## Background
A river authority inspects flood banks, weirs and bridges with camera drones flown from vans. It buys airframes by open tender and fits its own motors, electronics and batteries. It needs a bare six-rotor frame that folds for transport. One person sets it up at the waterside.

## Goals
- Wheelbase of 850 mm, for 15 inch propellers.
- Full thrust of 20 N at each rotor, with no free play in an opened arm.
- Opened by one person in a minute without tools. Freeing an arm takes no more than 50 N.
- Stands on its own landing gear, open or folded, and on slopes up to 15° when open.
- Motor leads run inside the frame.
- Field repairs need only hand tools.

## Constraints
- Take-off mass up to 6 kg; bare frame no more than 1.7 kg.
- Battery: 2 kg, 155 × 70 × 60 mm, strapped on. Boards and camera: up to 30 N, within the 6 kg. The boards need 35 mm of height, and the flight controller has M3 holes on a 45 mm square.
- Motors: up to 100 g, 45 mm across and 30 mm tall, with M3 holes on 19 or 25 mm circles and three leads with 3.5 mm bullet plugs.
- Folded with motors on and propellers off, it fits a van locker of 600 × 550 × 400 mm.
- Landings at up to 1 m/s on grass or concrete.
- Dry-weather flying, with damp grass and dust; 2,000 foldings.
- 300 frames a year, at a middle price: the tender weighs cost against repairability.
- The maker is a small machine shop that also moulds plastics. It can't cut carbon-fibre sheet, and carbon tube must arrive cut and drilled.

---

Two loads set most of the sizes. In flight, 20 N at the rotor pushes an arm upward. On the ground, 6 kg stands on the gear, and a 1 m/s landing multiplies that. Folding sets the shape, so I start there.

## Where six long arms can go

With rotors 425 mm from the centre, neighbours are 425 mm apart. A 15 inch propeller is 381 mm, which leaves over 40 mm between tips. I put the fold axes 149.5 mm out, so each arm reaches 278 mm to its rotor and about 313 mm to its tip.

Arms that swing sideways would lie along the hub, but neighbouring pivots are only 149.5 mm apart, so each arm would overrun the next. Plug-in arms would mean unplugging three leads each time. Arms that drop like umbrella ribs use the space that the landing gear needs anyway. The price is tall legs: a 313 mm arm must hang clear of the floor. With the pivots 319.5 mm up, an arm folded to 85° below level clears a hard floor by 7.6 mm. The two side arms meet the skids slightly earlier and rest there.

Opened, the arms rise 5° above level.

## The hub

One thick plate would have to take each arm's moment in bending. Two plates 40 mm apart take it in their own planes: 20 N at 312 mm from the middle of the hinge screws is 6.2 N m, or about 156 N in each plate. The 40 mm also gives the boards their height.

Carbon sheet would be the natural choice, but the shop can't cut it. I use black phenolic laminate: 1.5 mm for the top plate, hatch, side panels and motor plates, and 2.5 mm for the tray. Only the bottom plate, which carries the legs, is 3 mm carbon, bought ready cut at a higher price. All are routed, so inside corners need at least 0.8 mm radius. The hub is 240 mm across its flats, with the hinges at its clipped corners. Six vented panels stand in slots between the plates. A 141 mm square hatch on four standoffs opens the bay.

## A hinge without play

The arm turns on a 4 mm phosphor bronze pin between two aluminium cheeks. Thrust presses the socket's flange against the cheeks' noses, about 11 mm above the pin: 5.6 N m / 11 mm is about 500 N. The pin carries that in two shear planes. At the weaker one its end is tapped, leaving 7.4 mm², so 250 N gives 34 MPa.

The stop carries flight loads; the lock must keep the arm against it. A plunger in a hole is simpler, but 0.1 mm of clearance at 12 mm radius becomes 2.3 mm at the rotor. I use a wedge instead. A bronze cross bar slides in slots in the cheeks, and two sloping flats under it run onto lands on the socket at 10° to the slots. It seats 2 mm short of the slots' ends, which leaves 2 × tan 10° = 0.35 mm for tolerances and wear.

The spring has 0.6 mm wire, 4 mm outside diameter and 26 coils, which gives about 1.25 N/mm. Seated, it is compressed from 38.5 to 28.2 mm and pushes with 13 N. Without friction that makes 13 / sin 10° = 75 N on the lands, or about 0.65 N m at an 8.6 mm lever. A 100 g motor and a 90 g arm, both taken at 278 mm, need 0.52 N m. Friction of tan 5° = 0.09 at both faces more than halves that push, so the arm is lifted to its stop by hand. Above 0.09 the wedge then locks itself, so it runs dry.

Pulling the red knobs 5.5 mm inward from the seat draws the bar clear of the socket's cam. Released, it rides on that cam, and its friction steadies a folded arm. Holes through cheeks and lugs line up on an open arm for a safety pin, which the buyer supplies.

Brackets and sockets are milled from 6061-T6 and anodised. At 1,800 of each a year, milling avoids casting tools and holds the pin, slot and stop faces.

## Arms and leads

The arm is a bought carbon tube, 20 mm outside and 18 mm inside. At 70 GPa, 20 N at 237 mm beyond the socket bends it 0.5 mm; a 16 mm tube of the same wall would bend twice as far. Both ends are clamped and also cross-pinned. The pins are 2.5 mm in 3 mm holes, so if a clamp slips, its pin stops the tube within 3°.

The motor mount is moulded in glass-filled nylon, which suits 1,800 a year and keeps the arm's end light. A moulded seat has draft and would grip at one end only, so it is bored parallel afterwards. A replaceable laminate plate on top takes the motor's screws.

Leads enter over that plate through a gap 5.5 mm high, run down the tube beside the pins, pass a slot in the socket's flange and go under the pivot into the hub. The motors, boards, battery and wiring are the buyer's.

## Gear and tray

Four 16 mm carbon struts splay 24° to two 10 mm skids, 500 mm long and 380 mm apart. Upright struts would spare the plate some bending, but with their tops in the same places the skids would be only 121 mm apart. If the skids slide freely, 14.7 N at each foot acts 129 mm outboard of the strut's top: 1.9 N m into the bottom plate. If the top plate shares the load, that is 14 MPa standing, but I estimate 110 MPa in a 1 m/s landing, all that phenolic bears, so this plate is carbon. Carbon is up to seven times as stiff, which makes the blow at most √7 = 2.6 times as hard: 290 MPa, where woven carbon plate bears 400 MPa or more along its fibres. One set of them must therefore run from skid to skid. Foam sleeves take the ground contact.

Strut sockets and skid clamps are nylon mouldings. The skid clamp is split into two identical halves, so one mould without slides makes all eight.

The tray hangs on four rods, 112 mm under the hub. Between the rods 94.5 mm is free for the 70 mm battery.

## Building and mending

Standoffs, leg sockets and tray rods go on the bottom plate first, while both faces are open. Each hinge is built as a unit with its arm. The guide pin, spring and M5 plug enter through the bracket's inboard web. Then come panels, top plate, hatch, legs and tray. The skid clamps are tightened only after the struts are bolted, so the gear finds its own alignment. Machine screws without lock nuts get threadlocker.

An arm comes off by its pivot pin once its leads are unplugged. Hex keys, a cross-head driver, a hammer and pin punch and a 5.5 mm spanner do every repair, because spare motor mounts are sold with their inserts set.

## Check against the brief

- Wheelbase: met, 852 mm at the motor plates, with room for 15 inch propellers.
- Thrust of 20 N: the pin sees 34 MPa and the tube 4.7 N m / 270 mm³ = 18 MPa, both low: hard-drawn bronze bears about 200 MPa in shear, and woven carbon 400 MPa. The nylon mount and its laminate plate are to be tested, and so is freedom from play.
- Opening in a minute: to be tested.
- Freeing force: to be tested. I estimate 21 N clean and 30 to 45 N after a flight, close to the 50 N limit. That is the cost of a self-locking wedge; if the test exceeds the limit, its slope must be steeper than 10°.
- Standing folded: met, with 7.6 mm under the arms on a hard floor, and by estimate about 1 mm less at 6 kg. Only friction steadies them, so they may hang unevenly.
- Slope: met. Even with all the mass at the top plate, it tips at 27°, beyond the 15° asked.
- Locker: met. Folded with motors it is about 500 × 462 × 349 mm with the arms pushed in, within 600 × 550 × 400 mm.
- Bare mass: about 1,510 g by adding up the parts, under 1.7 kg but over my own 1,300 g budget. To be weighed.
- Take-off mass of 6 kg: with the 2 kg battery and 0.6 kg of motors, about 1.9 kg is left for boards, propellers and camera. The full 30 N of boards and camera would make 7.2 kg: missed, unless the buyer accepts a smaller battery, which is still to be asked.
- Battery, boards and motor patterns: met for fit, with 40 mm for the boards' 35, 94.5 × 112 mm for the battery's 70 × 60, and slots for both motor circles. There is no ready camera mount; the buyer's bracket bolts to the bottom plate.
- Leads inside: met along the arm, but they lie open beside the motor and where they cross the hinge. Those stretches need covers, not in the model yet, or the buyer's word that they may stay open.
- Hand-tool repair: met, with spares as above.
- Landing at 1 m/s: to be tested. By estimate the carbon bottom plate sees 290 MPa at most, under the 400 MPa that it bears, but only if the top plate helps. Openings leave 83 of its 240 mm at the middle; alone, that would see 30 MPa standing and over 600 MPa landing. The top plate's share must be worked out, and the windows made smaller if it falls short. The tray's strength under its battery must be worked out too. Before release the bottom plate must survive this landing in a 6 kg drop test together with the nylon strut sockets, which take a harder blow from carbon than from a softer plate.
- 2,000 foldings, damp, and dust in the dry wedge: to be tested.
- Price: not costed; bought carbon, milling and moulds must be priced before the tender.

design.py (build123d, millimetres) builds the pieces and their assembly, and ends with product, the parts list, where each made piece names the folder of its shop programs. Its other words: bodies: what moves as one, the first standing still; joins: how the copies of a body hold; joints: a tree, each at 0 in the pose drawn; after: joints that move first; holds_by: the pair that keeps a setting, or hand, or load; stops: copies that meet at the end of a range; followers: pushed along until they touch; springs: their two ends; order: each copy with the way it comes from, and how far; show: about six seconds of the product at work; carries: the load of its use; yearly: how many are made in a year; spec: the ratings, loads, sizes and flows of such a product; drives: what moves each axis; tools: tool points with their payload. Part 1 of 2:

FILE: design.py
"""Folding hexacopter frame, 850 mm wheelbase, standing folded on its skids."""
from math import asin, atan2, cos, degrees, hypot, radians, sin, sqrt, tan

from build123d import *


# ---- Holes and screws
M3, M3_CLEAR = 3, 3.4
M25, M25_CLEAR = 2.5, 2.9
M2, M5 = 2, 5
SLIT = 1                    # of an arm's clamps; drafted where it is moulded
EAR_T = 8                   # over both ears of such a clamp
KEY_PLAY = 0.04             # of a hexagon socket over its key
DRAFT = 1

# ---- Hub
ARMS = 6
ARM_ANGLES = range(0, 360, 360 // ARMS)
SIDE_ANGLES = range(180 // ARMS, 360, 360 // ARMS)
DECK_Z = 304
GAP = 40
TOP_T = 1.5
BOTTOM_T = 3                # carbon, for it carries the legs; one set of fibres runs along x, from skid to skid
HUB_FLAT, HUB_CORNER, HUB_FILLET = 120, 131.5, 12
HATCH_W, HATCH_R, HATCH_PLAY = 141, 6, 0.25
HATCH_SLOT_X, HATCH_SLOT_Y = (20.5, 39, 57.5), 3.5
HATCH_SLOT_L, HATCH_SLOT_W = 77, 11.5
HATCH_HOLES = (132.5, 132.5)
SPARE_HOLES = (159, 159)
STANDOFFS = (58, 131)
STANDOFF_D, STANDOFF_THREAD = 5.5, 7
ARROW_TAIL, ARROW_NECK, ARROW_TIP, ARROW_STEM, ARROW_SPAN = 76.5, 88.5, 100, 7, 30
MAST_X, MAST_SLOT_W, MAST_SLOT_L = -86, 3, 21
MAST_HOLE_Y, MAST_SIDE_Y, MAST_SIDE_L = 7.5, 19, 15
CABLE_HOLE_D, CABLE_HOLE_X = 40, 67
DECK_SLOT_L, DECK_SLOT_W, DECK_SLOT_Y = 40, 10, 48
DECK_HOLES = (51, 203)
BOARD_HOLES = (45, 45)      # flight controller
DECK_WINDOW, DECK_WINDOW_R = 35, 5  # under the flight controller, with a narrow one on each side
DECK_SIDE_WINDOW, DECK_SIDE_WINDOW_R = 16, 31.5  # width, and off the centre
DECK_END_WINDOW_Y = 88      # two more like the middle one, clear of the legs' load
ROUTER_R = 0.8              # least inside radius of a routed sheet

# ---- Side panels
PANEL_R, PANEL_W, PANEL_T = 116.5, 49, 1.5
TAB_PITCH, TAB_W, TAB_H, TAB_PLAY = 40, 5, TOP_T, 0.25
VENTS, VENT_IN, VENT_OUT, VENT_IN_W, VENT_OUT_W, VENT_EYE = 6, 5, 15.5, 3.4, 9.6, 5.5

# ---- Hinge bracket: origin on the pivot, x outward
PIVOT_R, PIVOT_UP = 149.5, 15.5
PIVOT_Z = DECK_Z + PIVOT_UP
DIHEDRAL, FOLD = 5, 90
BRACKET_W, CHEEK_T, CHEEK_EDGE = 30, 5, 0.5
BRACKET_BACK, BRACKET_FRONT = -49.5, -20.5
BRACKET_TOP, BRACKET_BOTTOM = GAP - PIVOT_UP, -PIVOT_UP
NOSE_TOP, NOSE_R, CHEEK_R = 15.5, 7, 3
NOSE_STEP_X, NOSE_STEP = (-8, -5), 1
WAIST_X, WAIST_Z = -43.5, (-5, 12)
EYE_X, EYE_D = -35, 3.8
POST_X, POST_Y, POST_THREAD = (-46, -24), 12.5, 7.5
NOTCH_X, NOTCH_W, NOTCH_TOP, NOTCH_BOTTOM = -35, 14, 15.5, -10.5
WINDOW = [(-40, -8), (-27, -8), (-27, -4), (-18, -4), (-18, 0.5), (-40, 0.5)]
WINDOW_R = 1.6
WEB_FRONT, WEB_Z, WEB_R = -37.5, (3, 11), 4.2
RELIEF_FRONT, RELIEF_W = -28, 24  # pockets inside the cheeks, between the posts
PIN_D, PIN_PLAY = 4, 0.04
SAFETY_HOLES, SAFETY_D = ((-1, 9.5), (-10, -0.5)), 2.5
PIVOT_HEAD_D, PIVOT_HEAD_T = 6.5, 1.2
PIVOT_L = BRACKET_W + 0.1   # its screw goes home on the pin's end and leaves the cheeks free
PIVOT_KEY, PIVOT_KEY_DEPTH = 2, 2  # hexagon that holds the pin against its screw
PIN_THREAD, PIN_EDGE = 6.5, 0.3
WASHER_T = 0.5

# ---- Lock: places of the bar's axis along its slot
LOCK_Z, SLOT_X, SLOT_W = 7, (-28.5, -8), PIN_D
LOCK_SEATED, LOCK_PULLED = -10, -15.5  # seated on the lugs; the rest of the slots takes up play, tolerances and wear
BAR_D, BAR_L, BAR_THREAD = PIN_D - PIN_PLAY, 34, 4.7
SOLE, SOLE_Y = 1.3, (4.1, 10.3)  # flats under the bar, one for each lug: off the axis, and along it
CAM_R, LIP_R = 13.8, 0.3
WEDGE = 10                  # slope of the soles and the lugs' lands to the slots; it runs dry and locks itself
LOCK_ON_CAM = -sqrt((CAM_R + BAR_D / 2) ** 2 - LOCK_Z ** 2)
SEAT, SEAT_L = 1.3, 5       # flat for the spring: off the axis, and length
PLUG_L = 4                  # set screw behind the spring, flush in the web
PLUG_TIP = WAIST_X + PLUG_L
GUIDE_D, GUIDE_L = 2.5, LOCK_PULLED - SEAT - PLUG_TIP  # its tail meets the plug at the end of the pull
GUIDE_NOSE, GUIDE_RELIEF_D, GUIDE_RELIEF_W = 3.2, 1.5, 1.1
GUIDE_KEY, GUIDE_KEY_DEPTH, GUIDE_EDGE = 1.3, 1.5, 0.25
SPRING_D, SPRING_WIRE, SPRING_COILS, SPRING_FREE = 4, 0.6, 26, 38.5
SPRING_L = LOCK_ON_CAM - SEAT - PLUG_TIP
KNOB_D, KNOB_L, KNOB_PILOT, KNOB_EDGE = 9.5, 9, 1.7, 0.5
KNOB_WAIST, KNOB_GROOVE, KNOB_CBORE_D, KNOB_CBORE = 7.5, 2.5, 4.8, 3.3

# ---- Hinge socket and arm: origin on the pivot, x along the arm
AXIS_UP = 2.5               # tube axis over the pivot
FLANGE_X, FLANGE_T, FLANGE_D, FLANGE_BLEND = 6, 2.5, 29, 1
BARREL_D, BARREL_END = 23, 41
LUG_IN, LUG_OUT, LUG_TOP, LUG_LIP, LUG_LIP_R = 4.6, 9.9, 13.5, -8.5, 0.8
LUG_NOTCH_W, LUG_RELIEF_R, LUG_RELIEF_ANGLE, LUG_RELIEF_Z = 5.2, 2.6, 40, -0.4
LAND_RUN = SLOT_X[1] + SLOT_W / 2 - LOCK_SEATED  # past the seated bar's axis
LEAD_SLOT_L, LEAD_SLOT_W, LEAD_EDGE = 16, 8, 0.4  # way for the motor leads
SOCKET_EAR_OUT, SOCKET_EAR_X, SOCKET_EAR_R = 18.5, (16, 21), 4.2
SOCKET_SCREW_X, SOCKET_SCREW_OUT, SOCKET_SPOT_D = (27.5, 36.5), 15.3, 5
SLIT_SAW_D, SLIT_SAW_X, SLIT_SAW_OUT = 40, 27, 29
TUBE_D, TUBE_WALL, TUBE_L, TUBE_X, TUBE_PLAY = 20, 1, 235, 9, 0.05  # all tubes are bought ground to h9
CROSS_PIN_D, CROSS_PIN_L, SOCKET_PIN_X, PADDLE_PIN_X = 2.5, 24, 24.5, 220
TUBE_HOLE_D = 3             # clear of the unsqueezed spring pin, which grips only socket or collar
MOTOR_X = 278
LEAN = (13, 7, 6.5, 9.5, 12, 13.5)

# ---- Motor paddle and plate: origin on the rotor axis, level with the tube axis
COLLAR_START, COLLAR_END = -79, -29.5
COLLAR_HALF, COLLAR_H, COLLAR_FLAT, COLLAR_FOOT = 13.2, 12.2, 4.3, 14.5
PADDLE_EAR_X, PADDLE_EAR_L, PADDLE_EAR_OUT, PADDLE_SCREW_Y, SCALLOP_R = -62, 11.5, 22, 17.5, 4
PADDLE_START, PADDLE_END, PADDLE_W, PADDLE_T = -47, 35, 54.6, EAR_T
SHOULDER_R, PADDLE_END_R, PADDLE_SLIT_END = 9, 5, -50
PADDLE_WEB, PADDLE_RIM, COLLAR_BLEND_R = 2, 2.8, 12
PADDLE_SPOT_D, PADDLE_SPOT_Z = 6.2, PADDLE_T / 2 - 0.2
PADDLE_SLOT_W, PADDLE_SLOT_R, PADDLE_EYE = 6, (9.5, 19.5), 9.6
PADDLE_SEAT = TUBE_X + TUBE_L - MOTOR_X - COLLAR_START
LEAD_HOLE_D = 19            # passes three motor leads and their 3.5 bullet plugs over the motor plate
MOTOR_PLATE_X, MOTOR_PLATE_W, MOTOR_PLATE_T, MOTOR_PLATE_R = (-29, 32), 47, 1.5, 4
TONGUE_END, TONGUE_W, TONGUE_R = 35.5, 42, 1.6
MOTOR_PLATE_SUNK, MOTOR_PLATE_PLAY = MOTOR_PLATE_T, 0.3
MOTOR_PLATE_SCREWS = (52, 37.5)
MOTOR_PLATE_SHIFT = 0.5     # of the screw pattern, outward
MOTOR_SLOT_W, MOTOR_SLOT_R, MOTOR_EYE = 3.2, (7.5, 19.5), 8.5  # for M3 motor patterns of 19 and 25 mm
INSERT_D, INSERT_L, INSERT_FLANGE_D, INSERT_FLANGE_T = 4, 3, 6.4, 0.5
INSERT_KNURL, INSERT_BOSS_D = 0.04, 8  # the knurl stands so far over its hole

# ---- Landing gear
SPLAY, TRACK, LEG_Y = 24, 380, 55
SKID_D, SKID_L = 10, 500
STRUT_D, STRUT_L = 16, 298
SLEEVE_D, SLEEVE_BORE, SLEEVE_L, SLEEVE_Y = 21, 9.6, 102, 76
SLEEVE_GROOVES, SLEEVE_GROOVE_W, SLEEVE_GROOVE_D, SLEEVE_EDGE = 5, 3, 19, 1
SKID_Z = SLEEVE_D / 2
LEG_L = (DECK_Z - BOTTOM_T - SKID_Z) / cos(radians(SPLAY))
LEG_TOP_X = TRACK / 2 - LEG_L * sin(radians(SPLAY))
CLAMP_D, CLAMP_SCREW_Y, CLAMP_SCREW_Z, CLAMP_EAR_R, CLAMP_EAR_X = 20, 12.5, 28, 4.7, 5.5
TEE_D, TEE_L, TEE_H, TEE_SEAT, TEE_BEAD, TEE_BEAD_L = 14, 40, 33, 15, 0.7, 3.5
TEE_GAP = 0.4               # between the halves; the ears meet before they are overstrained
TEE_SCREW_Y, TEE_SCREW_Z, TEE_SCREW_X = 5, 10, 3  # two screws in the neck clamp the skid, one from each side; x is the head's seat
TEE_PILOT, TEE_CLEAR, TEE_CBORE_D = 2.4, 3.2, 6
TEE_POCKET = (2, 6, 6.5)    # cores out the neck
NUT_TRAP, NUT_H = 5.7, 2.4  # across flats
LEG_SOCKET_L, LEG_RIB_T, LEG_RIB_OUT, LEG_DRAFT = 25, 3, 17, 0.6
STRUT_BOLT_Z, LEG_PAD_X, LEG_PAD_W = -15.5, 10.2, 7  # bolt through socket and strut, and the flats that it bears on
NUT_RIB_T, NUT_RIB_OUT, NUT_RIB_Z = 2, 14, -19  # two ribs hold its nut, where the plate leaves a spanner no room
LEG_SEAT = LEG_L - TEE_SEAT - STRUT_L
LEG_FLANGE = [(21.5, -27.5), (21.5, 27.5), (-6, 19.5), (-23, 0), (-6, -19.5)]
LEG_FLANGE_T, LEG_FLANGE_R = 3, 4
LEG_BOLTS = ((17.5, 21), (17.5, -21), (-16.5, 0))  # the inboard one

# ---- Battery tray
TRAY_L, TRAY_W, TRAY_WAIST, TRAY_R, TRAY_DROP = 172, 110, 103, 4, 112
TRAY_T = 2.5                # 1.5 would do in carbon
TRAY_BUMP, TRAY_EAR, TRAY_RAMP = 17, 69, 4
STRAP_X, STRAP_Y, STRAP_L, STRAP_W = 42.3, 23, 39, 5
WIDE_STRAP_Y, WIDE_STRAP_L, WIDE_STRAP_W = 58.5, 73, 14
STAR, STAR_R, STAR_W, STAR_EYE = 8, (9.5, 24), 3.2, 7
RODS, ROD_D = (100, 160), 4
ROD_END_D, ROD_END_L, ROD_BLEND = 5.5, 9.5, 2
TRAY_Z = DECK_Z - BOTTOM_T - TRAY_DROP - TRAY_T

UP = (Align.CENTER, Align.CENTER, Align.MIN)
DOWN = (Align.CENTER, Align.CENTER, Align.MAX)


def turned(point, angle):
    """A point of a plane, turned about the origin."""
    c, s = cos(radians(angle)), sin(radians(angle))
    return point[0] * c - point[1] * s, point[0] * s + point[1] * c


def corners(pattern, x=0):
    """The four corners of a rectangular pattern."""
    return [(x + i * pattern[0] / 2, j * pattern[1] / 2) for i, j in ((1, 1), (-1, 1), (-1, -1), (1, -1))]


POSTS = [(x, side * POST_Y) for x in POST_X for side in (1, -1)]
HINGE_HOLES = [turned((PIVOT_R + x, y), a) for a in ARM_ANGLES for x, y in POSTS]
LEG_HOLES = [(i * (LEG_TOP_X + x), j * LEG_Y + i * y) for i in (1, -1) for j in (1, -1) for x, y in LEG_BOLTS]
PLATE_SCREWS = corners(MOTOR_PLATE_SCREWS, MOTOR_PLATE_SHIFT)
EAR_SCREWS = [(PADDLE_EAR_X, side * PADDLE_SCREW_Y) for side in (1, -1)]
LUG_HOLES = [turned(p, -DIHEDRAL) for p in SAFETY_HOLES]


# ======== Outlines that several pieces or operations share

def slot_star(count, radii, width, start=0):
    """Radial slots whose ends are centred on two radii."""
    with BuildSketch() as star:
        with PolarLocations(sum(radii) / 2, count, start):
            SlotCenterToCenter(radii[1] - radii[0], width)
    return star.sketch


def hub_outline():
    with BuildSketch() as hub:
        RegularPolygon(HUB_FLAT, ARMS, major_radius=False)
        RegularPolygon(HUB_CORNER, ARMS, major_radius=False, rotation=SIDE_ANGLES[0], mode=Mode.INTERSECT)
        fillet(hub.vertices(), HUB_FILLET)
    return hub.sketch


def tab_slots():
    with BuildSketch() as slots:
        with PolarLocations(PANEL_R, ARMS, SIDE_ANGLES[0]):
            with GridLocations(0, TAB_PITCH, 1, 2):
                SlotCenterToCenter(TAB_W + TAB_PLAY, PANEL_T + TAB_PLAY, rotation=90)
    return slots.sketch


def arrow():
    with BuildSketch() as cut:
        half = [(ARROW_STEM / 2, ARROW_TAIL), (ARROW_STEM / 2, ARROW_NECK), (ARROW_SPAN / 2, ARROW_NECK)]
        Polygon(*half, (0, ARROW_TIP), *[(-x, y) for x, y in half[::-1]], align=None)
        fillet(cut.vertices(), ROUTER_R)
    return cut.sketch


def vent():
    with BuildSketch() as petal:
        Polygon((VENT_IN_W / 2, VENT_IN), (VENT_OUT_W / 2, VENT_OUT), (-VENT_OUT_W / 2, VENT_OUT), (-VENT_IN_W / 2, VENT_IN), align=None)
        fillet(petal.vertices(), ROUTER_R)
    return petal.sketch



def make_top_plate():
    with BuildPart() as plate:
        with BuildSketch():
            add(hub_outline())
            RectangleRounded(HATCH_W + 2 * HATCH_PLAY, HATCH_W + 2 * HATCH_PLAY, HATCH_R + HATCH_PLAY, mode=Mode.SUBTRACT)
            add(tab_slots(), mode=Mode.SUBTRACT)
            add(arrow(), mode=Mode.SUBTRACT)
            with Locations((MAST_X, 0)):  # cross of slots for the antenna mast's foot
                SlotOverall(MAST_SLOT_L, MAST_SLOT_W, mode=Mode.SUBTRACT)
                with GridLocations(0, 2 * MAST_HOLE_Y, 1, 2):
                    Circle(MAST_SLOT_W / 2, mode=Mode.SUBTRACT)
                with GridLocations(0, 2 * MAST_SIDE_Y, 1, 2):
                    SlotOverall(MAST_SIDE_L, MAST_SLOT_W, rotation=90, mode=Mode.SUBTRACT)
        extrude(amount=TOP_T)
        with Locations(*HINGE_HOLES, *corners(SPARE_HOLES)):
            Hole(M3_CLEAR / 2)
    return plate.part


def make_hatch():
    with BuildPart() as hatch:
        with BuildSketch():
            RectangleRounded(HATCH_W, HATCH_W, HATCH_R)
            with Locations(*[(side * x, HATCH_SLOT_Y) for x in HATCH_SLOT_X for side in (1, -1)]):
                SlotOverall(HATCH_SLOT_L, HATCH_SLOT_W, rotation=90, mode=Mode.SUBTRACT)
        extrude(amount=TOP_T)
        with Locations(*corners(STANDOFFS), *corners(HATCH_HOLES)):
            Hole(M3_CLEAR / 2)
    return hatch.part


def make_bottom_plate():
    with BuildPart() as plate:
        with BuildSketch():
            add(hub_outline())
            add(tab_slots(), mode=Mode.SUBTRACT)
            with GridLocations(2 * CABLE_HOLE_X, 0, 2, 1):
                Circle(CABLE_HOLE_D / 2, mode=Mode.SUBTRACT)
            with GridLocations(0, 2 * DECK_SLOT_Y, 1, 2):
                SlotOverall(DECK_SLOT_L, DECK_SLOT_W, mode=Mode.SUBTRACT)
            with GridLocations(0, DECK_END_WINDOW_Y, 1, 3):
                RectangleRounded(DECK_WINDOW, DECK_WINDOW, DECK_WINDOW_R, mode=Mode.SUBTRACT)
            with PolarLocations(DECK_SIDE_WINDOW_R, 4):
                RectangleRounded(DECK_SIDE_WINDOW, DECK_WINDOW, DECK_WINDOW_R, mode=Mode.SUBTRACT)
        extrude(amount=BOTTOM_T)
        with Locations(*HINGE_HOLES, *LEG_HOLES, *corners(STANDOFFS), *corners(RODS), *corners(DECK_HOLES), *corners(BOARD_HOLES)):
            Hole(M3_CLEAR / 2)
    return plate.part


def make_side_panel():
    with BuildPart() as panel:
        with BuildSketch():
            Rectangle(PANEL_W, GAP)
            with GridLocations(TAB_PITCH, 0, 2, 1):
                Rectangle(TAB_W, GAP + 2 * TAB_H)
            with GridLocations(TAB_PITCH, GAP, 2, 2):  # reliefs let the shoulders seat
                with GridLocations(TAB_W + 2 * ROUTER_R, 0, 2, 1):
                    Circle(ROUTER_R, mode=Mode.SUBTRACT)
            Circle(VENT_EYE / 2, mode=Mode.SUBTRACT)
            petal = vent()
            with PolarLocations(0, VENTS):
                add(petal, mode=Mode.SUBTRACT)
        extrude(amount=PANEL_T)
    return panel.part


def make_tray():
    out, waist, end = TRAY_W / 2, TRAY_WAIST / 2, TRAY_L / 2
    quarter = [(out, TRAY_BUMP), (waist, TRAY_BUMP + TRAY_RAMP), (waist, TRAY_EAR - TRAY_RAMP), (out, TRAY_EAR), (out, end)]
    side = [(x, -y) for x, y in quarter[::-1]] + quarter
    with BuildPart() as tray:
        with BuildSketch() as plan:
            Polygon(*side, *[(-x, -y) for x, y in side], align=None)
            fillet(plan.vertices(), TRAY_R)
            with GridLocations(2 * STRAP_X, 2 * STRAP_Y, 2, 2):
                SlotOverall(STRAP_L, STRAP_W, rotation=90, mode=Mode.SUBTRACT)
            with GridLocations(0, 2 * WIDE_STRAP_Y, 1, 2):
                SlotOverall(WIDE_STRAP_L, WIDE_STRAP_W, mode=Mode.SUBTRACT)
            add(slot_star(STAR, STAR_R, STAR_W), mode=Mode.SUBTRACT)
            Circle(STAR_EYE / 2, mode=Mode.SUBTRACT)
        extrude(amount=TRAY_T)
        with Locations(*corners(RODS)):
            Hole(M3_CLEAR / 2)
    return tray.part


def motor_plate_outline(start=MOTOR_PLATE_X[0], play=0):
    """A tongue at the outer end lies between the hooks of the paddle's rim."""
    with BuildSketch() as plan:
        with Locations((start, 0)):
            RectangleRounded(MOTOR_PLATE_X[1] + play - start, MOTOR_PLATE_W + 2 * play, MOTOR_PLATE_R + play, align=(Align.MIN, Align.CENTER))
        Rectangle(TONGUE_END + play, TONGUE_W + 2 * play, align=(Align.MIN, Align.CENTER))
        fillet([plan.vertices().sort_by_distance((MOTOR_PLATE_X[1], side * TONGUE_W / 2))[0] for side in (1, -1)], TONGUE_R - play)
    return plan.sketch


def make_motor_plate():
    with BuildPart() as plate:
        with BuildSketch():
            add(motor_plate_outline())
            add(slot_star(4, MOTOR_SLOT_R, MOTOR_SLOT_W, 45), mode=Mode.SUBTRACT)
            Circle(MOTOR_EYE / 2, mode=Mode.SUBTRACT)
        extrude(amount=MOTOR_PLATE_T)
        with Locations(*PLATE_SCREWS):
            Hole(M3_CLEAR / 2)
    return plate.part


# ======== Hinge

def cheek_outline(notches=True):
    """The nose's front stops the spread arm, its underside the folded one."""
    tilt = radians(DIHEDRAL)
    chin = turned((FLANGE_X, -FLANGE_X), DIHEDRAL)
    brow = ((FLANGE_X - NOSE_TOP * sin(tilt)) / cos(tilt), NOSE_TOP)
    throat = (BRACKET_FRONT, (BRACKET_FRONT * sin(tilt) - FLANGE_X) / cos(tilt))
    step = [(NOSE_STEP_X[1], NOSE_TOP), (NOSE_STEP_X[0], NOSE_TOP - NOSE_STEP), (BRACKET_FRONT, NOSE_TOP - NOSE_STEP)]
    with BuildSketch() as cheek:
        Polygon((BRACKET_BACK, BRACKET_BOTTOM), (BRACKET_FRONT, BRACKET_BOTTOM), throat, chin, brow, *step,
                (BRACKET_FRONT, BRACKET_TOP), (BRACKET_BACK, BRACKET_TOP), align=None)
        fillet(cheek.vertices().sort_by(Axis.X)[-1], NOSE_R)
        fillet([cheek.vertices().sort_by_distance(p)[0] for p in (throat, brow, *step)], CHEEK_R)
        if notches:
            with Locations((NOTCH_X, NOTCH_TOP + GAP / 2), (NOTCH_X, NOTCH_BOTTOM - GAP / 2)):
                RectangleRounded(NOTCH_W, GAP, CHEEK_R, mode=Mode.SUBTRACT)
            with Locations((WAIST_X, WAIST_Z[0])):
                RectangleRounded(GAP, WAIST_Z[1] - WAIST_Z[0], WEB_R, align=(Align.MAX, Align.MIN), mode=Mode.SUBTRACT)
    return cheek.sketch


def cheek_openings():
    """The lock bar's slot and the stepped window under it."""
    with BuildSketch() as cuts:
        Polygon(*WINDOW, align=None)
        fillet(cuts.vertices(), WINDOW_R)
        with Locations((sum(SLOT_X) / 2, LOCK_Z)):
            SlotCenterToCenter(SLOT_X[1] - SLOT_X[0], SLOT_W)
    return cuts.sketch


def bracket_room():
    """The room between the cheeks, from the web outward."""
    with BuildSketch() as room:
        with Locations((WEB_FRONT, 0)):
            RectangleRounded(RELIEF_FRONT - WEB_FRONT, RELIEF_W, WEB_R, align=(Align.MIN, Align.CENTER))
        with Locations((WEB_FRONT + WEB_R, 0)):
            Rectangle(2 * GAP, BRACKET_W - 2 * CHEEK_T, align=(Align.MIN, Align.CENTER))
    return room.sketch


def make_hinge_bracket():
    inside = BRACKET_W - 2 * CHEEK_T
    with BuildPart() as bracket:
        with BuildSketch(Plane.XZ):
            add(cheek_outline())
            add(cheek_openings(), mode=Mode.SUBTRACT)
            Circle(PIN_D / 2, mode=Mode.SUBTRACT)
            with Locations((EYE_X, LOCK_Z)):
                Circle(EYE_D / 2, mode=Mode.SUBTRACT)
            with Locations(*SAFETY_HOLES):
                Circle(SAFETY_D / 2, mode=Mode.SUBTRACT)
        extrude(amount=BRACKET_W / 2, both=True)
        chamfer([e for f in bracket.faces().filter_by(Plane.XZ) for e in f.edges()], CHEEK_EDGE)
        with BuildSketch():
            add(bracket_room())
        extrude(amount=GAP, both=True, mode=Mode.SUBTRACT)
        with Locations((BRACKET_BACK, 0, WEB_Z[0] - GAP / 2), (BRACKET_BACK, 0, WEB_Z[1] + GAP / 2)):
            Box(GAP, inside, GAP, mode=Mode.SUBTRACT)
        for face in (Plane.XY.offset(BRACKET_TOP), Plane.XY.offset(BRACKET_BOTTOM).rotated((180, 0, 0))):
            with Locations(face), Locations(*POSTS):
                Hole(M3 / 2, POST_THREAD)
        with Locations(Plane.YZ), Locations((0, LOCK_Z)):  # guide, spring and plug go in from the hub's side
            Hole(M5 / 2)
    return bracket.part


def lug_outline():
    """The cam that the lock bar rides on, and the notch on whose sloping land it wedges the arm against its stop."""
    slope = WEDGE - DIHEDRAL
    along, over = turned((LOCK_SEATED, LOCK_Z), -WEDGE)
    land = over - SOLE
    lip = turned((-sqrt(CAM_R ** 2 - land ** 2), land), slope)
    notch_end = Vector(turned((along + LAND_RUN, land + LUG_NOTCH_W / 2), slope))
    far = 2 * CAM_R
    with BuildSketch() as relief:
        Polygon((FLANGE_X, LUG_RELIEF_Z), (FLANGE_X - far * tan(radians(LUG_RELIEF_ANGLE)), LUG_RELIEF_Z - far), (FLANGE_X, LUG_RELIEF_Z - far), align=None)
        fillet(relief.vertices().sort_by(Axis.Y)[-1], LUG_RELIEF_R)
    with BuildSketch() as lug:
        Circle(CAM_R)
        with Locations((FLANGE_X, notch_end.Y)):
            Rectangle(far, far, align=Align.MAX, mode=Mode.INTERSECT)
        with Locations((LUG_LIP, 0)):
            Rectangle(FLANGE_X - LUG_LIP, LUG_TOP, align=Align.MIN)
        add(relief.sketch, mode=Mode.SUBTRACT)
        with Locations(Pos(notch_end) * Rot(0, 0, slope) * Pos(-CAM_R / 2, 0)):
            SlotCenterToCenter(CAM_R, LUG_NOTCH_W, mode=Mode.SUBTRACT)
        fillet(lug.vertices().sort_by_distance(lip)[0], LIP_R)
        fillet(lug.vertices().sort_by_distance((LUG_LIP, LUG_TOP))[0], LUG_LIP_R)
        fillet(lug.vertices().sort_by(Axis.Y)[0], CHEEK_R)
    return lug.sketch


def barrel_outline():
    """The barrel with its clamp ears, about the tube's axis."""
    with BuildSketch() as barrel:
        Circle(BARREL_D / 2)
        Rectangle(EAR_T, SOCKET_EAR_OUT, align=(Align.CENTER, Align.MAX))
        fillet(barrel.vertices().filter_by(lambda v: -BARREL_D / 2 < v.Y < -1), SOCKET_EAR_R)
    return barrel.sketch


def ear_relief():
    """What is cut from the ears between the flange and the first screw."""
    root, low = AXIS_UP - BARREL_D / 2, AXIS_UP - SOCKET_EAR_OUT
    with BuildSketch() as relief:
        Polygon((FLANGE_X + FLANGE_T, root), (FLANGE_X + FLANGE_T, 2 * low - root),
                (2 * SOCKET_EAR_X[1] - SOCKET_EAR_X[0], 2 * low - root), (SOCKET_EAR_X[0], root), align=None)
        fillet(relief.vertices().group_by(Axis.Y)[-1], LUG_RELIEF_R)
    return relief.sketch


def make_hinge_socket():
    across = lambda x: Plane(origin=(x, 0, AXIS_UP), x_dir=(0, 1, 0), z_dir=(1, 0, 0))
    screws = [(x, AXIS_UP - SOCKET_SCREW_OUT) for x in SOCKET_SCREW_X]
    back = FLANGE_X + FLANGE_T
    with BuildPart() as socket:
        with BuildSketch(across(FLANGE_X)):
            Circle(FLANGE_D)
        extrude(amount=FLANGE_T)
        with BuildSketch(across(back)):
            add(barrel_outline())
        extrude(amount=BARREL_END - back)
        fillet(socket.faces().filter_by(Plane.YZ).sort_by(Axis.X)[1].inner_wires()[0].edges(), FLANGE_BLEND)
        with BuildSketch(Plane.XZ):
            add(ear_relief())
        extrude(amount=BARREL_D, both=True, mode=Mode.SUBTRACT)
        with BuildSketch(across(FLANGE_X)):
            Circle(2 * FLANGE_D)
            Circle(FLANGE_D / 2, mode=Mode.SUBTRACT)
        extrude(amount=FLANGE_T, mode=Mode.SUBTRACT)
        with Locations(across(BARREL_END)):
            CounterSinkHole((TUBE_D + TUBE_PLAY) / 2, TUBE_D / 2 + CHEEK_EDGE, BARREL_END - TUBE_X, 90)
        with BuildSketch(across(FLANGE_X)):
            SlotOverall(LEAD_SLOT_L, LEAD_SLOT_W, rotation=90)
        extrude(amount=TUBE_X, mode=Mode.SUBTRACT)
        chamfer(socket.edges(Select.LAST).filter_by(Axis.X, reverse=True), LEAD_EDGE)
        with BuildSketch(Plane.XZ.offset(LUG_IN), Plane.XZ.offset(-LUG_OUT)):
            add(lug_outline())
            Circle(PIN_D / 2, mode=Mode.SUBTRACT)
            with Locations(*LUG_HOLES):
                Circle(SAFETY_D / 2, mode=Mode.SUBTRACT)
        extrude(amount=LUG_OUT - LUG_IN)
        with BuildSketch(Plane.XZ):  # the slit runs out in the saw's arc
            with Locations(((SLIT_SAW_X + BARREL_END) / 2, AXIS_UP - SLIT_SAW_OUT)):
                SlotCenterToCenter(BARREL_END - SLIT_SAW_X, SLIT_SAW_D)
        extrude(amount=SLIT / 2, both=True, mode=Mode.SUBTRACT)
        with Locations(Plane.XZ), Locations((SOCKET_PIN_X, AXIS_UP)):
            Hole(CROSS_PIN_D / 2)
        with Locations(Plane.XZ), Locations(*screws):
            Hole(M25 / 2)
            Cylinder(M25_CLEAR / 2, EAR_T, align=UP, mode=Mode.SUBTRACT)
        with Locations(Plane.XZ.offset(EAR_T / 2)), Locations(*screws):
            Cylinder(SOCKET_SPOT_D / 2, EAR_T, align=UP, mode=Mode.SUBTRACT)
    return socket.part


def key_socket(key, depth):
    """A broached hexagon down from z = 0, and its pilot hole with room for the chips."""
    with BuildPart() as socket:
        with BuildSketch():
            RegularPolygon((key + KEY_PLAY) / 2, 6, major_radius=False)
        extrude(amount=-depth)
        Cylinder(key / 2, depth + key / 2, align=DOWN)
    return socket.part


def make_pivot_pin():
    drive = key_socket(PIVOT_KEY, PIVOT_KEY_DEPTH)
    with BuildPart() as pin:
        Cylinder((PIN_D - PIN_PLAY) / 2, PIVOT_L, align=UP)
        Cylinder(PIVOT_HEAD_D / 2, PIVOT_HEAD_T, align=DOWN)
        rims = pin.edges().filter_by(GeomType.CIRCLE).sort_by(Axis.Z)
        chamfer([rims[0], rims[-1]], PIN_EDGE)
        with Locations((0, 0, PIVOT_L)):
            Hole(M25 / 2, PIN_THREAD)
        with Locations(Pos(0, 0, -PIVOT_HEAD_T) * Rot(180, 0, 0)):
            add(drive, mode=Mode.SUBTRACT)
    return pin.part


def make_lock_bar():
    """Along z, with the spring's flat on its +x side and the sloping soles on its +y side."""
    with BuildPart() as bar:
        Cylinder(BAR_D / 2, BAR_L)
        chamfer(bar.edges().filter_by(GeomType.CIRCLE), PIN_EDGE)
        with Locations((SEAT + BAR_D / 2, 0, 0)):
            Box(BAR_D, BAR_D, SEAT_L, mode=Mode.SUBTRACT)
        with Locations(Rot(0, 0, WEDGE)), Locations(*[(0, SOLE + BAR_D / 2, side * sum(SOLE_Y) / 2) for side in (1, -1)]):
            Box(BAR_D, BAR_D, SOLE_Y[1] - SOLE_Y[0], mode=Mode.SUBTRACT)
        with Locations(Plane.YZ):
            Hole(M2 / 2)
        with Locations(Pos(0, 0, BAR_L / 2), Pos(0, 0, -BAR_L / 2) * Rot(180, 0, 0)):
            Hole(M25 / 2, BAR_THREAD)
    return bar.part


def make_guide_pin():
    """Screwed into the bar up to its shoulder at z = 0, it carries the spring and keeps the soles down."""
    drive = key_socket(GUIDE_KEY, GUIDE_KEY_DEPTH)
    with BuildPart() as pin:
        Cylinder(GUIDE_D / 2, GUIDE_L, align=UP)
        Cylinder(GUIDE_RELIEF_D / 2, GUIDE_RELIEF_W, align=DOWN)
        with Locations((0, 0, -GUIDE_RELIEF_W)):
            Cylinder(M2 / 2, GUIDE_NOSE - GUIDE_RELIEF_W, align=DOWN)
        rims = pin.edges().filter_by(GeomType.CIRCLE).sort_by(Axis.Z)
        chamfer([rims[0], rims[-1]], GUIDE_EDGE)
        with Locations((0, 0, GUIDE_L)):
            add(drive, mode=Mode.SUBTRACT)
    return pin.part


def make_knob():
    with BuildPart() as knob:
        Cylinder(KNOB_D / 2, KNOB_L, align=UP)
        chamfer(knob.edges().filter_by(GeomType.CIRCLE), KNOB_EDGE)
        with BuildSketch(Plane.XZ):
            with Locations((KNOB_WAIST / 2, KNOB_L / 2)):
                Rectangle(KNOB_D, KNOB_GROOVE, align=(Align.MIN, Align.CENTER))
        revolve(axis=Axis.Z, mode=Mode.SUBTRACT)
        with Locations((0, 0, KNOB_L)):
            CounterBoreHole(M25_CLEAR / 2, KNOB_CBORE_D / 2, KNOB_CBORE)
        Cylinder(PIN_D / 2, KNOB_PILOT, align=UP, mode=Mode.SUBTRACT)
    return knob.part


def tube(diameter, wall, length):
    with BuildPart() as piece:
        with BuildSketch():
            Circle(diameter / 2)
            Circle(diameter / 2 - wall, mode=Mode.SUBTRACT)
        extrude(amount=length)
    return piece.part


def make_lock_spring():
    """The coil's envelope at its fitted length"""
    return tube(SPRING_D, SPRING_WIRE, SPRING_L)


# ======== Tubes: roll-wrapped carbon-epoxy in stock sizes, which their maker supplies cut to length and cross-drilled

def make_arm_tube():
    with BuildPart() as arm:
        add(tube(TUBE_D, TUBE_WALL, TUBE_L))
        with Locations(Plane.XZ), Locations((0, SOCKET_PIN_X - TUBE_X)):
            Hole(TUBE_HOLE_D / 2)
        with Locations(Plane.YZ), Locations((0, PADDLE_PIN_X - TUBE_X)):
            Hole(TUBE_HOLE_D / 2)
    return arm.part


def make_strut():
    with BuildPart() as strut:
        add(tube(STRUT_D, TUBE_WALL, STRUT_L))
        with Locations(Plane.YZ), Locations((0, STRUT_L + LEG_SEAT + STRUT_BOLT_Z)):
            Hole(M3_CLEAR / 2)
    return strut.part


def make_skid():
    return tube(SKID_D, TUBE_WALL, SKID_L)


# ======== Motor paddle

def paddle_plan():
    ear = (PADDLE_EAR_X - PADDLE_EAR_L / 2, PADDLE_EAR_X + PADDLE_EAR_L / 2)
    half = [(COLLAR_START, COLLAR_HALF), (ear[0], COLLAR_HALF), (ear[0], PADDLE_EAR_OUT), (ear[1], PADDLE_EAR_OUT), (ear[1], COLLAR_HALF),
            (PADDLE_START, COLLAR_HALF), (PADDLE_START, PADDLE_W / 2), (PADDLE_END, PADDLE_W / 2)]
    with BuildSketch() as plan:
        Polygon(*[(x, -y) for x, y in half], *half[::-1], align=None)
        for rows, radius in (((1, 4, 5), SCALLOP_R), ((6,), SHOULDER_R), ((7,), PADDLE_END_R)):
            fillet([plan.vertices().sort_by_distance((half[k][0], side * half[k][1]))[0] for k in rows for side in (1, -1)], radius)
    return plan.sketch


def paddle_recesses():
    """The motor plate's seat above the web, and the hollow under it, inside the rim."""
    seat = PADDLE_T / 2 - MOTOR_PLATE_SUNK
    beyond = PADDLE_END + 2 * SHOULDER_R
    with BuildPart() as above:
        with BuildSketch(Plane.XY.offset(seat)):
            add(motor_plate_outline(COLLAR_END, MOTOR_PLATE_PLAY))
        extrude(amount=PADDLE_T / 2)
    with BuildPart() as below:
        with BuildSketch(Plane.XY.offset(seat - PADDLE_WEB)) as hollow:
            with Locations((PADDLE_START + PADDLE_RIM, 0)):
                RectangleRounded(beyond - PADDLE_START, PADDLE_W - 2 * PADDLE_RIM, SHOULDER_R - PADDLE_RIM, align=(Align.MIN, Align.CENTER))
            with Locations((COLLAR_END, 0)):
                Rectangle(PADDLE_W, 2 * COLLAR_HALF, align=(Align.MAX, Align.CENTER), mode=Mode.SUBTRACT)
            fillet(hollow.vertices().group_by(Axis.X)[0].filter_by(lambda v: abs(v.Y) < COLLAR_FOOT), PADDLE_RIM / 2)
        extrude(amount=-COLLAR_H - PADDLE_WEB)
        draft(below.faces().filter_by(Plane.XY, reverse=True), Plane.XY.offset(seat - PADDLE_WEB), DRAFT)
        with Locations(*[(x, y, seat - INSERT_L) for x, y in PLATE_SCREWS]):
            Cylinder(INSERT_BOSS_D / 2, INSERT_L, align=UP, mode=Mode.SUBTRACT)
    return above.part, below.part


def paddle_core():
    """The tube's seat as moulded, the way for the leads, and the clamp's slit."""
    slope, mouth = tan(radians(DRAFT / 2)), (TUBE_D - TUBE_PLAY) / 2
    with BuildPart() as core:
        with Locations(Plane.YZ.offset(COLLAR_START)):
            Cone(mouth, mouth - slope * PADDLE_SEAT, PADDLE_SEAT, align=UP)
            Cone(TUBE_D / 2 + CHEEK_EDGE, TUBE_D / 2 - CHEEK_EDGE, 2 * CHEEK_EDGE, align=UP)
            Cone(LEAD_HOLE_D / 2 + slope * PADDLE_SEAT, LEAD_HOLE_D / 2, COLLAR_END - COLLAR_START, align=UP)
        with BuildSketch(Plane.XZ):
            gape = SLIT / 2 + slope * (PADDLE_SLIT_END - COLLAR_START)
            Polygon((COLLAR_START, -gape), (PADDLE_SLIT_END, -SLIT / 2), (PADDLE_SLIT_END, SLIT / 2), (COLLAR_START, gape), align=None)
        extrude(amount=PADDLE_W / 2, both=True)
    return core.part


def make_motor_paddle(bored=True):
    half = [(COLLAR_FLAT, -COLLAR_H), (COLLAR_FOOT, -PADDLE_T / 2), (COLLAR_FOOT, PADDLE_T / 2), (COLLAR_FLAT, COLLAR_H)]
    lean = COLLAR_H * tan(radians(DRAFT))
    recesses = paddle_recesses()
    with BuildPart() as walls:
        with BuildSketch():
            add(paddle_plan())
        extrude(amount=COLLAR_H + 1)
        draft(walls.faces().filter_by(Plane.XY, reverse=True), Plane.XY, DRAFT)
        mirror(about=Plane.XY)
    with BuildPart() as paddle:
        with BuildSketch(Plane.YZ.offset(COLLAR_START)) as collar:
            Polygon(*half, *[(-y, z) for y, z in half[::-1]], align=None)
            Rectangle(PADDLE_W, PADDLE_T)
            fillet([collar.vertices().sort_by_distance((side * COLLAR_FOOT, PADDLE_T / 2))[0] for side in (1, -1)], COLLAR_BLEND_R)
        extrude(amount=COLLAR_END - COLLAR_START)
        with BuildSketch(Plane.XZ):  # draft on the collar's end towards the motor
            Polygon((COLLAR_END, 0), (COLLAR_END - lean, COLLAR_H), (COLLAR_START, COLLAR_H), (COLLAR_START, -COLLAR_H), (COLLAR_END - lean, -COLLAR_H), align=None)
        extrude(amount=PADDLE_W, both=True, mode=Mode.INTERSECT)
        with Locations((COLLAR_START, 0, 0)):
            Box(PADDLE_END - COLLAR_START, PADDLE_W, PADDLE_T, align=(Align.MIN, Align.CENTER, Align.CENTER))
        add(walls.part, mode=Mode.INTERSECT)
        add(paddle_core(), mode=Mode.SUBTRACT)
        if bored:  # a seat that grips has no draft
            with Locations(Plane.YZ.offset(COLLAR_START)):
                Cylinder((TUBE_D + TUBE_PLAY) / 2, PADDLE_SEAT, align=UP, mode=Mode.SUBTRACT)
        add(recesses, mode=Mode.SUBTRACT)
        with BuildSketch():  # room for the heads of the motor's screws
            add(slot_star(4, PADDLE_SLOT_R, PADDLE_SLOT_W, 45))
            Circle(PADDLE_EYE / 2)
        extrude(amount=PADDLE_T, mode=Mode.SUBTRACT)
        with Locations((PADDLE_PIN_X - MOTOR_X, 0)):
            Hole(CROSS_PIN_D / 2)
        with Locations(*PLATE_SCREWS):
            Hole(INSERT_D / 2)
        with Locations(*EAR_SCREWS):
            Hole(M3_CLEAR / 2)
            Cylinder(INSERT_D / 2, PADDLE_T, align=DOWN, mode=Mode.SUBTRACT)
            with Locations((0, 0, PADDLE_SPOT_Z)):
                Cylinder(PADDLE_SPOT_D / 2, PADDLE_T, align=UP, mode=Mode.SUBTRACT)
    return paddle.part


# ======== Landing gear: z up the strut, y along the skid

def leg_socket_core():
    """The strut's seat as moulded."""
    slope, mouth, depth = tan(radians(LEG_DRAFT)), (STRUT_D - TUBE_PLAY) / 2, LEG_SOCKET_L - LEG_SEAT
    with BuildPart() as core:
        with Locations((0, 0, -LEG_SOCKET_L)):
            Cone(mouth, mouth - slope * depth, depth, align=UP)
            Cone(STRUT_D / 2 + CHEEK_EDGE, STRUT_D / 2 - CHEEK_EDGE, 2 * CHEEK_EDGE, align=UP)
    return core.part


def leg_socket_hollow():
    """Cores out the wedge between the strut's seat and the plate."""
    with BuildPart() as hollow:
        with BuildSketch(Plane.XY.offset(-LEG_SEAT)):
            Circle(STRUT_D / 2 - 2 * TUBE_WALL)
        extrude(amount=2 * LEG_SEAT, taper=-DRAFT)
    return hollow.part


LEG_FACE = Plane.XY.rotated((0, SPLAY, 0))  # the plate's underside, as the leg socket sees it


def make_leg_socket(machined=True):
    with BuildPart() as socket:
        with BuildSketch(Plane.XY.offset(-LEG_SOCKET_L)):
            Circle(CLAMP_D / 2)
            RectangleRounded(2 * LEG_PAD_X, LEG_PAD_W, 1)
            RectangleRounded(LEG_RIB_T, 2 * LEG_RIB_OUT, 1)
        extrude(amount=LEG_SOCKET_L + CLAMP_D / 2, taper=-LEG_DRAFT)
        with BuildSketch(Plane.XY.offset(NUT_RIB_Z)), GridLocations(0, NUT_TRAP + NUT_RIB_T, 1, 2):
            RectangleRounded(NUT_RIB_OUT, NUT_RIB_T, 0.5, align=(Align.MIN, Align.CENTER))
        extrude(amount=-NUT_RIB_Z, taper=-LEG_DRAFT)
        split(bisect_by=LEG_FACE.offset(-LEG_FLANGE_T / 2), keep=Keep.BOTTOM)
        with BuildSketch(LEG_FACE) as flange:
            Polygon(*LEG_FLANGE, align=None)
            fillet(flange.vertices(), LEG_FLANGE_R)
        with BuildSketch(Plane((0, 0, -LEG_FLANGE_T / cos(radians(SPLAY))), LEG_FACE.x_dir, LEG_FACE.z_dir)):
            add(flange.sketch_local)
            offset(amount=-LEG_FLANGE_T * tan(radians(2 * DRAFT)))
        loft(ruled=True)
        add(leg_socket_core(), mode=Mode.SUBTRACT)
        add(leg_socket_hollow(), mode=Mode.SUBTRACT)
        if machined:  # a seat that grips has no draft
            with Locations((0, 0, -LEG_SEAT)):
                Cylinder((STRUT_D + TUBE_PLAY) / 2, LEG_SOCKET_L, align=DOWN, mode=Mode.SUBTRACT)
            with Locations(LEG_FACE), Locations(*LEG_BOLTS):
                Hole(M3_CLEAR / 2, LEG_FLANGE_T + 1)
            with Locations(Plane.YZ), Locations((0, STRUT_BOLT_Z)):
                Cylinder(M3_CLEAR / 2, 2 * NUT_RIB_OUT, mode=Mode.SUBTRACT)
    return socket.part


TEE_FACE = Plane.YZ.offset(TEE_GAP / 2)  # the face that a half turns to its twin
CLAMP_SCREWS = [(side * CLAMP_SCREW_Y, CLAMP_SCREW_Z) for side in (1, -1)]  # in each pair: where a screw goes in, and where the twin's ends
TEE_SCREWS = [(side * TEE_SCREW_Y, TEE_SCREW_Z) for side in (-1, 1)]


def tee_bounds(beyond=0):
    """The drafted block that ends a half at its three mouths."""
    with BuildPart() as block:
        with BuildSketch(TEE_FACE), Locations((0, TEE_H + beyond)):
            Rectangle(TEE_L + 2 * beyond, TEE_H + TEE_D, align=(Align.CENTER, Align.MAX))
        extrude(amount=CLAMP_D, taper=DRAFT)
    return block.part


def tee_core():
    """The seats of strut and skid, the pocket in the neck, and the screw holes."""
    with BuildPart() as core:
        with Locations((0, 0, TEE_H)):
            Cylinder((STRUT_D + TUBE_PLAY) / 2, 2 * TEE_H)
            Cone(STRUT_D / 2 - CHEEK_EDGE, STRUT_D / 2 + 3 * CHEEK_EDGE, 4 * CHEEK_EDGE)
        split(bisect_by=Plane((STRUT_D / 2, 0, TEE_SEAT), z_dir=(-sin(radians(DRAFT)), 0, cos(radians(DRAFT)))))
        Cylinder((SKID_D + TUBE_PLAY) / 2, 2 * TEE_L, rotation=(90, 0, 0))
        with BuildSketch(TEE_FACE), Locations((0, TEE_SCREW_Z)):
            RectangleRounded(*TEE_POCKET[:2], 0.8)
        extrude(amount=TEE_POCKET[2], taper=DRAFT)
        with Locations(Plane.YZ), Locations(*CLAMP_SCREWS):
            Cylinder(M3_CLEAR / 2, CLAMP_EAR_X + 1, align=UP)
        with Locations(Plane.YZ), Locations(TEE_SCREWS[0]):
            Cylinder(TEE_CLEAR / 2, TEE_SCREW_X + 1, align=UP)
        with Locations(Plane.YZ), Locations(TEE_SCREWS[1]):
            Cylinder(TEE_PILOT / 2, TEE_D / 2, align=UP)
            Cone(TEE_CLEAR / 2, TEE_PILOT / 2, TEE_GAP / 2 + 1, align=UP)
    return core.part


def make_skid_tee():
    """One half of a tee; its twin is the same piece, turned about the strut."""
    beaded = lambda r, end: [(r, end - TEE_BEAD_L - TEE_BEAD), (r + TEE_BEAD, end - TEE_BEAD_L), (r + TEE_BEAD, end - TEE_BEAD), (r, end), (0, end)]
    skid_end, bounds = beaded(TEE_D / 2, TEE_L / 2), tee_bounds()
    with BuildPart() as tee:
        with BuildSketch():
            Polygon(*[(r, -y) for r, y in skid_end[::-1]], *skid_end, align=None)
        revolve(axis=Axis.Y)
        with BuildSketch(Plane.XZ):
            Polygon((0, 0), (TEE_D / 2 - 1, 0), (CLAMP_D / 2, TEE_D / 2 + 0.5), *beaded(CLAMP_D / 2, TEE_H), align=None)
        revolve(axis=Axis.Z)
        with BuildSketch(Plane.YZ), Locations((0, CLAMP_SCREW_Z)):
            SlotCenterToCenter(2 * CLAMP_SCREW_Y, 2 * CLAMP_EAR_R)
        extrude(amount=CLAMP_EAR_X, taper=DRAFT)
        add(bounds, mode=Mode.INTERSECT)
        add(tee_core(), mode=Mode.SUBTRACT)
        with BuildSketch(Plane.YZ.offset(CLAMP_EAR_X - NUT_H)), Locations(CLAMP_SCREWS[1]):
            RegularPolygon(NUT_TRAP / 2, 6, major_radius=False, rotation=30)
        with BuildSketch(Plane.YZ.offset(TEE_SCREW_X)), Locations(TEE_SCREWS[0]):
            Circle(TEE_CBORE_D / 2)
        extrude(amount=CLAMP_D / 2, taper=-DRAFT, mode=Mode.SUBTRACT)
    return tee.part


def make_sleeve():
    pitch = SLEEVE_L / (SLEEVE_GROOVES + 1)
    with BuildPart() as sleeve:
        with BuildSketch(Plane.XZ) as wall:
            with Locations((SLEEVE_BORE / 2, 0)):
                Rectangle((SLEEVE_D - SLEEVE_BORE) / 2, SLEEVE_L, align=Align.MIN)
            fillet(wall.vertices().group_by(Axis.X)[-1], SLEEVE_EDGE)
            with Locations(((SLEEVE_GROOVE_D + SLEEVE_GROOVE_W) / 2, SLEEVE_L / 2)), GridLocations(0, pitch, 1, SLEEVE_GROOVES):
                Circle(SLEEVE_GROOVE_W / 2, mode=Mode.SUBTRACT)
        revolve(axis=Axis.Z)
    return sleeve.part

# ======== Posts

def make_standoff():
    with BuildPart() as post:
        Cylinder(STANDOFF_D / 2, GAP, align=UP)
        chamfer(post.edges().filter_by(GeomType.CIRCLE), PIN_EDGE)
        with Locations(Pos(0, 0, GAP), Rot(180, 0, 0)):
            Hole(M3 / 2, STANDOFF_THREAD)
    return post.part


def make_tray_rod():
    half = [(ROD_END_D / 2, 0), (ROD_END_D / 2, ROD_END_L), (ROD_D / 2, ROD_END_L + ROD_BLEND)]
    with BuildPart() as rod:
        with BuildSketch(Plane.XZ):
            Polygon((0, 0), *half, *[(r, TRAY_DROP - z) for r, z in half[::-1]], (0, TRAY_DROP), align=None)
        revolve(axis=Axis.Z)
        rims = rod.edges().filter_by(GeomType.CIRCLE).sort_by(Axis.Z)
        chamfer([rims[0], rims[-1]], PIN_EDGE)
        with Locations(Pos(0, 0, TRAY_DROP), Rot(180, 0, 0)):
            Hole(M3 / 2, STANDOFF_THREAD)
    return rod.part


# ======== Standard parts

def make_cap_screw(d, length):
    """ISO 4762."""
    head, key = {M25: (4.5, 2), M3: (5.5, 2.5)}[d]
    with BuildPart() as screw:
        Cylinder(head / 2, d, align=UP)
        chamfer(screw.edges().sort_by(Axis.Z)[-1], d / 10)
        Cylinder(d / 2, length, align=DOWN)
        with BuildSketch(Plane.XY.offset(d)):
            RegularPolygon(key / 2, 6, major_radius=False)
        extrude(amount=-0.55 * d, mode=Mode.SUBTRACT)
    return screw.part


def make_button_screw(d, length):
    """ISO 7380."""
    head, height, key = {M25: (4.7, 1.4, 1.5), M3: (5.7, 1.65, 2)}[d]
    with BuildPart() as screw:
        with BuildSketch(Plane.XZ):
            with BuildLine():
                Polyline((0.6 * key, height), (0, height), (0, -length), (d / 2, -length), (d / 2, 0), (head / 2, 0), (head / 2, 0.25))
                RadiusArc((head / 2, 0.25), (0.6 * key, height), -head / 2)
            make_face()
        revolve(axis=Axis.Z)
        with BuildSketch(Plane.XY.offset(height)):
            RegularPolygon(key / 2, 6, major_radius=False)
        extrude(amount=-1, mode=Mode.SUBTRACT)
    return screw.part


def make_tapping_screw():
    """Pan head, 2.9 x 9.5, for plastics."""
    with BuildPart() as screw:
        Cylinder(5.5 / 2, 2.4, align=UP)
        fillet(screw.edges().sort_by(Axis.Z)[-1], 1)
        Cylinder(2.9 / 2, 9.5, align=DOWN)
        with BuildSketch(Plane.XY.offset(2.4)):
            Rectangle(3, 0.7)
            Rectangle(0.7, 3)
        extrude(amount=-1.5, mode=Mode.SUBTRACT)
    return screw.part


def make_lock_nut():
    """ISO 10511 M3."""
    with BuildPart() as nut:
        with BuildSketch():
            RegularPolygon(5.5 / 2, 6, major_radius=False)
        extrude(amount=2.4)
        Cylinder(5.2 / 2, 4, align=UP)
        fillet(nut.edges().sort_by(Axis.Z)[-1], 0.4)
        Hole(M3 / 2)
    return nut.part


def make_nut():
    """ISO 4032 M3."""
    with BuildPart() as nut:
        with BuildSketch():
            RegularPolygon(5.5 / 2, 6, major_radius=False)
        extrude(amount=NUT_H)
        Hole(M3 / 2)
    return nut.part


def make_spring_plug():
    """ISO 4026 M5."""
    with BuildPart() as screw:
        Cylinder(M5 / 2, PLUG_L, align=DOWN)
        chamfer(screw.edges().sort_by(Axis.Z)[0], 0.6)
        with BuildSketch():
            RegularPolygon(2.5 / 2, 6, major_radius=False)
        extrude(amount=-2, mode=Mode.SUBTRACT)
    return screw.part


def make_washer():
    """ISO 7089 M2.5."""
    return tube(6, 1.65, WASHER_T)


def make_insert():
    """Its knurl is a plain cylinder"""
    with BuildPart() as insert:
        Cylinder(INSERT_FLANGE_D / 2, INSERT_FLANGE_T, align=DOWN)
        Cylinder((INSERT_D + INSERT_KNURL) / 2, INSERT_L, align=UP)
        Hole(M3 / 2)
    return insert.part


def make_cross_pin():
    """ISO 8752, as squeezed in its hole and without its slot"""
    with BuildPart() as pin:
        Cylinder(CROSS_PIN_D / 2, CROSS_PIN_L)
        chamfer(pin.edges().filter_by(GeomType.CIRCLE), 0.4)
        Hole(CROSS_PIN_D / 2 - 0.5)
    return pin.part


# ======== Places

FLIP = Rot(180, 0, 0)
TO_X, FROM_X, TO_Y, FROM_Y = Rot(0, 90, 0), Rot(0, -90, 0), Rot(-90, 0, 0), Rot(90, 0, 0)  # turn z onto +x, -x, +y, -y
HINGES = [Rot(0, 0, a) * Pos(PIVOT_R, 0, PIVOT_Z) for a in ARM_ANGLES]
LOCKS = [hinge * Pos(LOCK_ON_CAM, 0, LOCK_Z) for hinge in HINGES]
BOOMS = [hinge * Rot(0, 90 - lean, 0) for hinge, lean in zip(HINGES, LEAN)]
PADDLES = [boom * Pos(MOTOR_X, 0, AXIS_UP) for boom in BOOMS]
GEAR = [Rot(0, 0, a) * Pos(TRACK / 2, 0, SKID_Z) * Rot(0, -SPLAY, 0) for a in (0, 180)]
LEGS = [side * Pos(0, y, 0) for side in GEAR for y in (LEG_Y, -LEG_Y)]
UNDER_Z, ROOF_Z = DECK_Z - BOTTOM_T, DECK_Z + GAP
PLATE_Z = PADDLE_T / 2 - MOTOR_PLATE_SUNK
INSERT_SEATS = [(x, y, PLATE_Z - INSERT_L) for x, y in PLATE_SCREWS] + [(x, y, -PADDLE_T / 2) for x, y in EAR_SCREWS]
KNOB_Y = BAR_L / 2 - KNOB_PILOT
STRUT_BOLTS = [leg * Pos(0, 0, LEG_L + STRUT_BOLT_Z) for leg in LEGS]
STRUT_BOLT_SEAT = LEG_PAD_X + (LEG_SOCKET_L + STRUT_BOLT_Z) * tan(radians(LEG_DRAFT))
TEES = [leg * Rot(0, 0, a) for leg in LEGS for a in (0, 180)]  # the outboard half, then the inboard one
TEE_EARS = [half * Pos(0, *CLAMP_SCREWS[0]) for half in TEES]
TEE_NECKS = [half * Pos(TEE_SCREW_X, *TEE_SCREWS[0]) for half in TEES]

if __name__ == "__main__":
    top_plate, hatch, bottom_plate, side_panel, tray = make_top_plate(), make_hatch(), make_bottom_plate(), make_side_panel(), make_tray()
    bracket, socket, pivot_pin, lock_bar, plug = make_hinge_bracket(), make_hinge_socket(), make_pivot_pin(), make_lock_bar(), make_spring_plug()
    knob, spring, guide_pin, cross_pin = make_knob(), make_lock_spring(), make_guide_pin(), make_cross_pin()
    arm_tube, paddle, motor_plate, insert = make_arm_tube(), make_motor_paddle(), make_motor_plate(), make_insert()
    leg_socket, strut, tee, skid, sleeve = make_leg_socket(), make_strut(), make_skid_tee(), make_skid(), make_sleeve()
    standoff, tray_rod, lock_nut, nut, washer = make_standoff(), make_tray_rod(), make_lock_nut(), make_nut(), make_washer()
    tapping_screw = make_tapping_screw()
    cap_3x8, cap_3x12, cap_3x25, cap_25x8 = (make_cap_screw(*size) for size in ((M3, 8), (M3, 12), (M3, 25), (M25, 8)))
    button_25x6, button_3x5, button_3x6, button_3x8, button_3x12 = (make_button_screw(*size) for size in ((M25, 6), (M3, 5), (M3, 6), (M3, 8), (M3, 12)))

    assembly = Compound(children=[
        Pos(0, 0, UNDER_Z) * bottom_plate,  # Bottom plate-1
        Pos(0, 0, ROOF_Z) * top_plate,  # Top plate-1
        Pos(0, 0, ROOF_Z) * hatch,  # Hatch-1
        *[Rot(0, 0, a) * Plane.YZ.location * Pos(0, DECK_Z + GAP / 2, PANEL_R - PANEL_T / 2) * side_panel for a in SIDE_ANGLES],  # Side panel
        *[Pos(x, y, DECK_Z) * standoff for x, y in corners(STANDOFFS)],  # Standoff
        *[Pos(x, y, UNDER_Z) * FLIP * cap_3x8 for x, y in corners(STANDOFFS)],  # Standoff screw
        *[Pos(x, y, ROOF_Z + TOP_T) * button_3x6 for x, y in corners(STANDOFFS)],  # Hatch screw
        *[Pos(x, y, ROOF_Z + TOP_T) * cap_3x8 for x, y in HINGE_HOLES],  # Top screw
        *[Pos(x, y, UNDER_Z) * FLIP * cap_3x8 for x, y in HINGE_HOLES],  # Bottom screw
        *[hinge * bracket for hinge in HINGES],  # Hinge bracket
        *[hinge * Pos(0, BRACKET_W / 2, 0) * FROM_Y * pivot_pin for hinge in HINGES],  # Pivot pin
        *[hinge * Pos(0, BRACKET_W / 2 - PIVOT_L, 0) * FROM_Y * washer for hinge in HINGES],  # Pivot washer
        *[hinge * Pos(0, BRACKET_W / 2 - PIVOT_L - WASHER_T, 0) * FROM_Y * button_25x6 for hinge in HINGES],  # Pivot screw
        *[hinge * Pos(WAIST_X, 0, LOCK_Z) * FROM_X * plug for hinge in HINGES],  # Spring plug
        *[hinge * Pos(PLUG_TIP, 0, LOCK_Z) * TO_X * spring for hinge in HINGES],  # Lock spring
        *[lock * Rot(0, 0, 180) * TO_Y * lock_bar for lock in LOCKS],  # Lock bar
        *[lock * Pos(-SEAT, 0, 0) * FROM_X * guide_pin for lock in LOCKS],  # Guide pin
        *[lock * way * Pos(0, 0, KNOB_Y) * knob for lock in LOCKS for way in (TO_Y, FROM_Y)],  # Knob
        *[lock * way * Pos(0, 0, KNOB_Y + KNOB_L - KNOB_CBORE) * cap_25x8 for lock in LOCKS for way in (TO_Y, FROM_Y)],  # Knob screw
        *[boom * socket for boom in BOOMS],  # Hinge socket
        *[boom * Pos(x, -EAR_T / 2, AXIS_UP - SOCKET_SCREW_OUT) * FROM_Y * cap_25x8 for boom in BOOMS for x in SOCKET_SCREW_X],  # Socket screw
        *[boom * Pos(SOCKET_PIN_X, 0, AXIS_UP) * TO_Y * cross_pin for boom in BOOMS],  # Socket pin
        *[boom * Pos(TUBE_X, 0, AXIS_UP) * TO_X * arm_tube for boom in BOOMS],  # Arm tube
        *[place * paddle for place in PADDLES],  # Motor paddle
        *[place * Pos(PADDLE_PIN_X - MOTOR_X, 0, 0) * cross_pin for place in PADDLES],  # Paddle pin
        *[place * Pos(seat) * insert for place in PADDLES for seat in INSERT_SEATS],  # Insert
        *[place * Pos(x, y, PADDLE_SPOT_Z) * button_3x8 for place in PADDLES for x, y in EAR_SCREWS],  # Paddle screw
        *[place * Pos(0, 0, PLATE_Z) * motor_plate for place in PADDLES],  # Motor plate
        *[place * Pos(x, y, PLATE_Z + MOTOR_PLATE_T) * button_3x5 for place in PADDLES for x, y in PLATE_SCREWS],  # Motor plate screw
        *[leg * Pos(0, 0, LEG_L) * leg_socket for leg in LEGS],  # Leg socket
        *[Pos(x, y, DECK_Z) * cap_3x12 for x, y in LEG_HOLES],  # Leg bolt
        *[Pos(x, y, UNDER_Z - LEG_FLANGE_T) * FLIP * lock_nut for x, y in LEG_HOLES],  # Leg nut
        *[leg * Pos(0, 0, TEE_SEAT) * strut for leg in LEGS],  # Strut
        *[place * Pos(-STRUT_BOLT_SEAT, 0, 0) * FROM_X * cap_3x25 for place in STRUT_BOLTS],  # Strut bolt
        *[place * Pos(STRUT_BOLT_SEAT, 0, 0) * TO_X * lock_nut for place in STRUT_BOLTS],  # Strut nut
        *[half * tee for half in TEES],  # Skid tee
        *[place * Pos(CLAMP_EAR_X, 0, 0) * TO_X * button_3x12 for place in TEE_EARS],  # Clamp screw
        *[place * Pos(NUT_H - CLAMP_EAR_X, 0, 0) * FROM_X * nut for place in TEE_EARS],  # Clamp nut
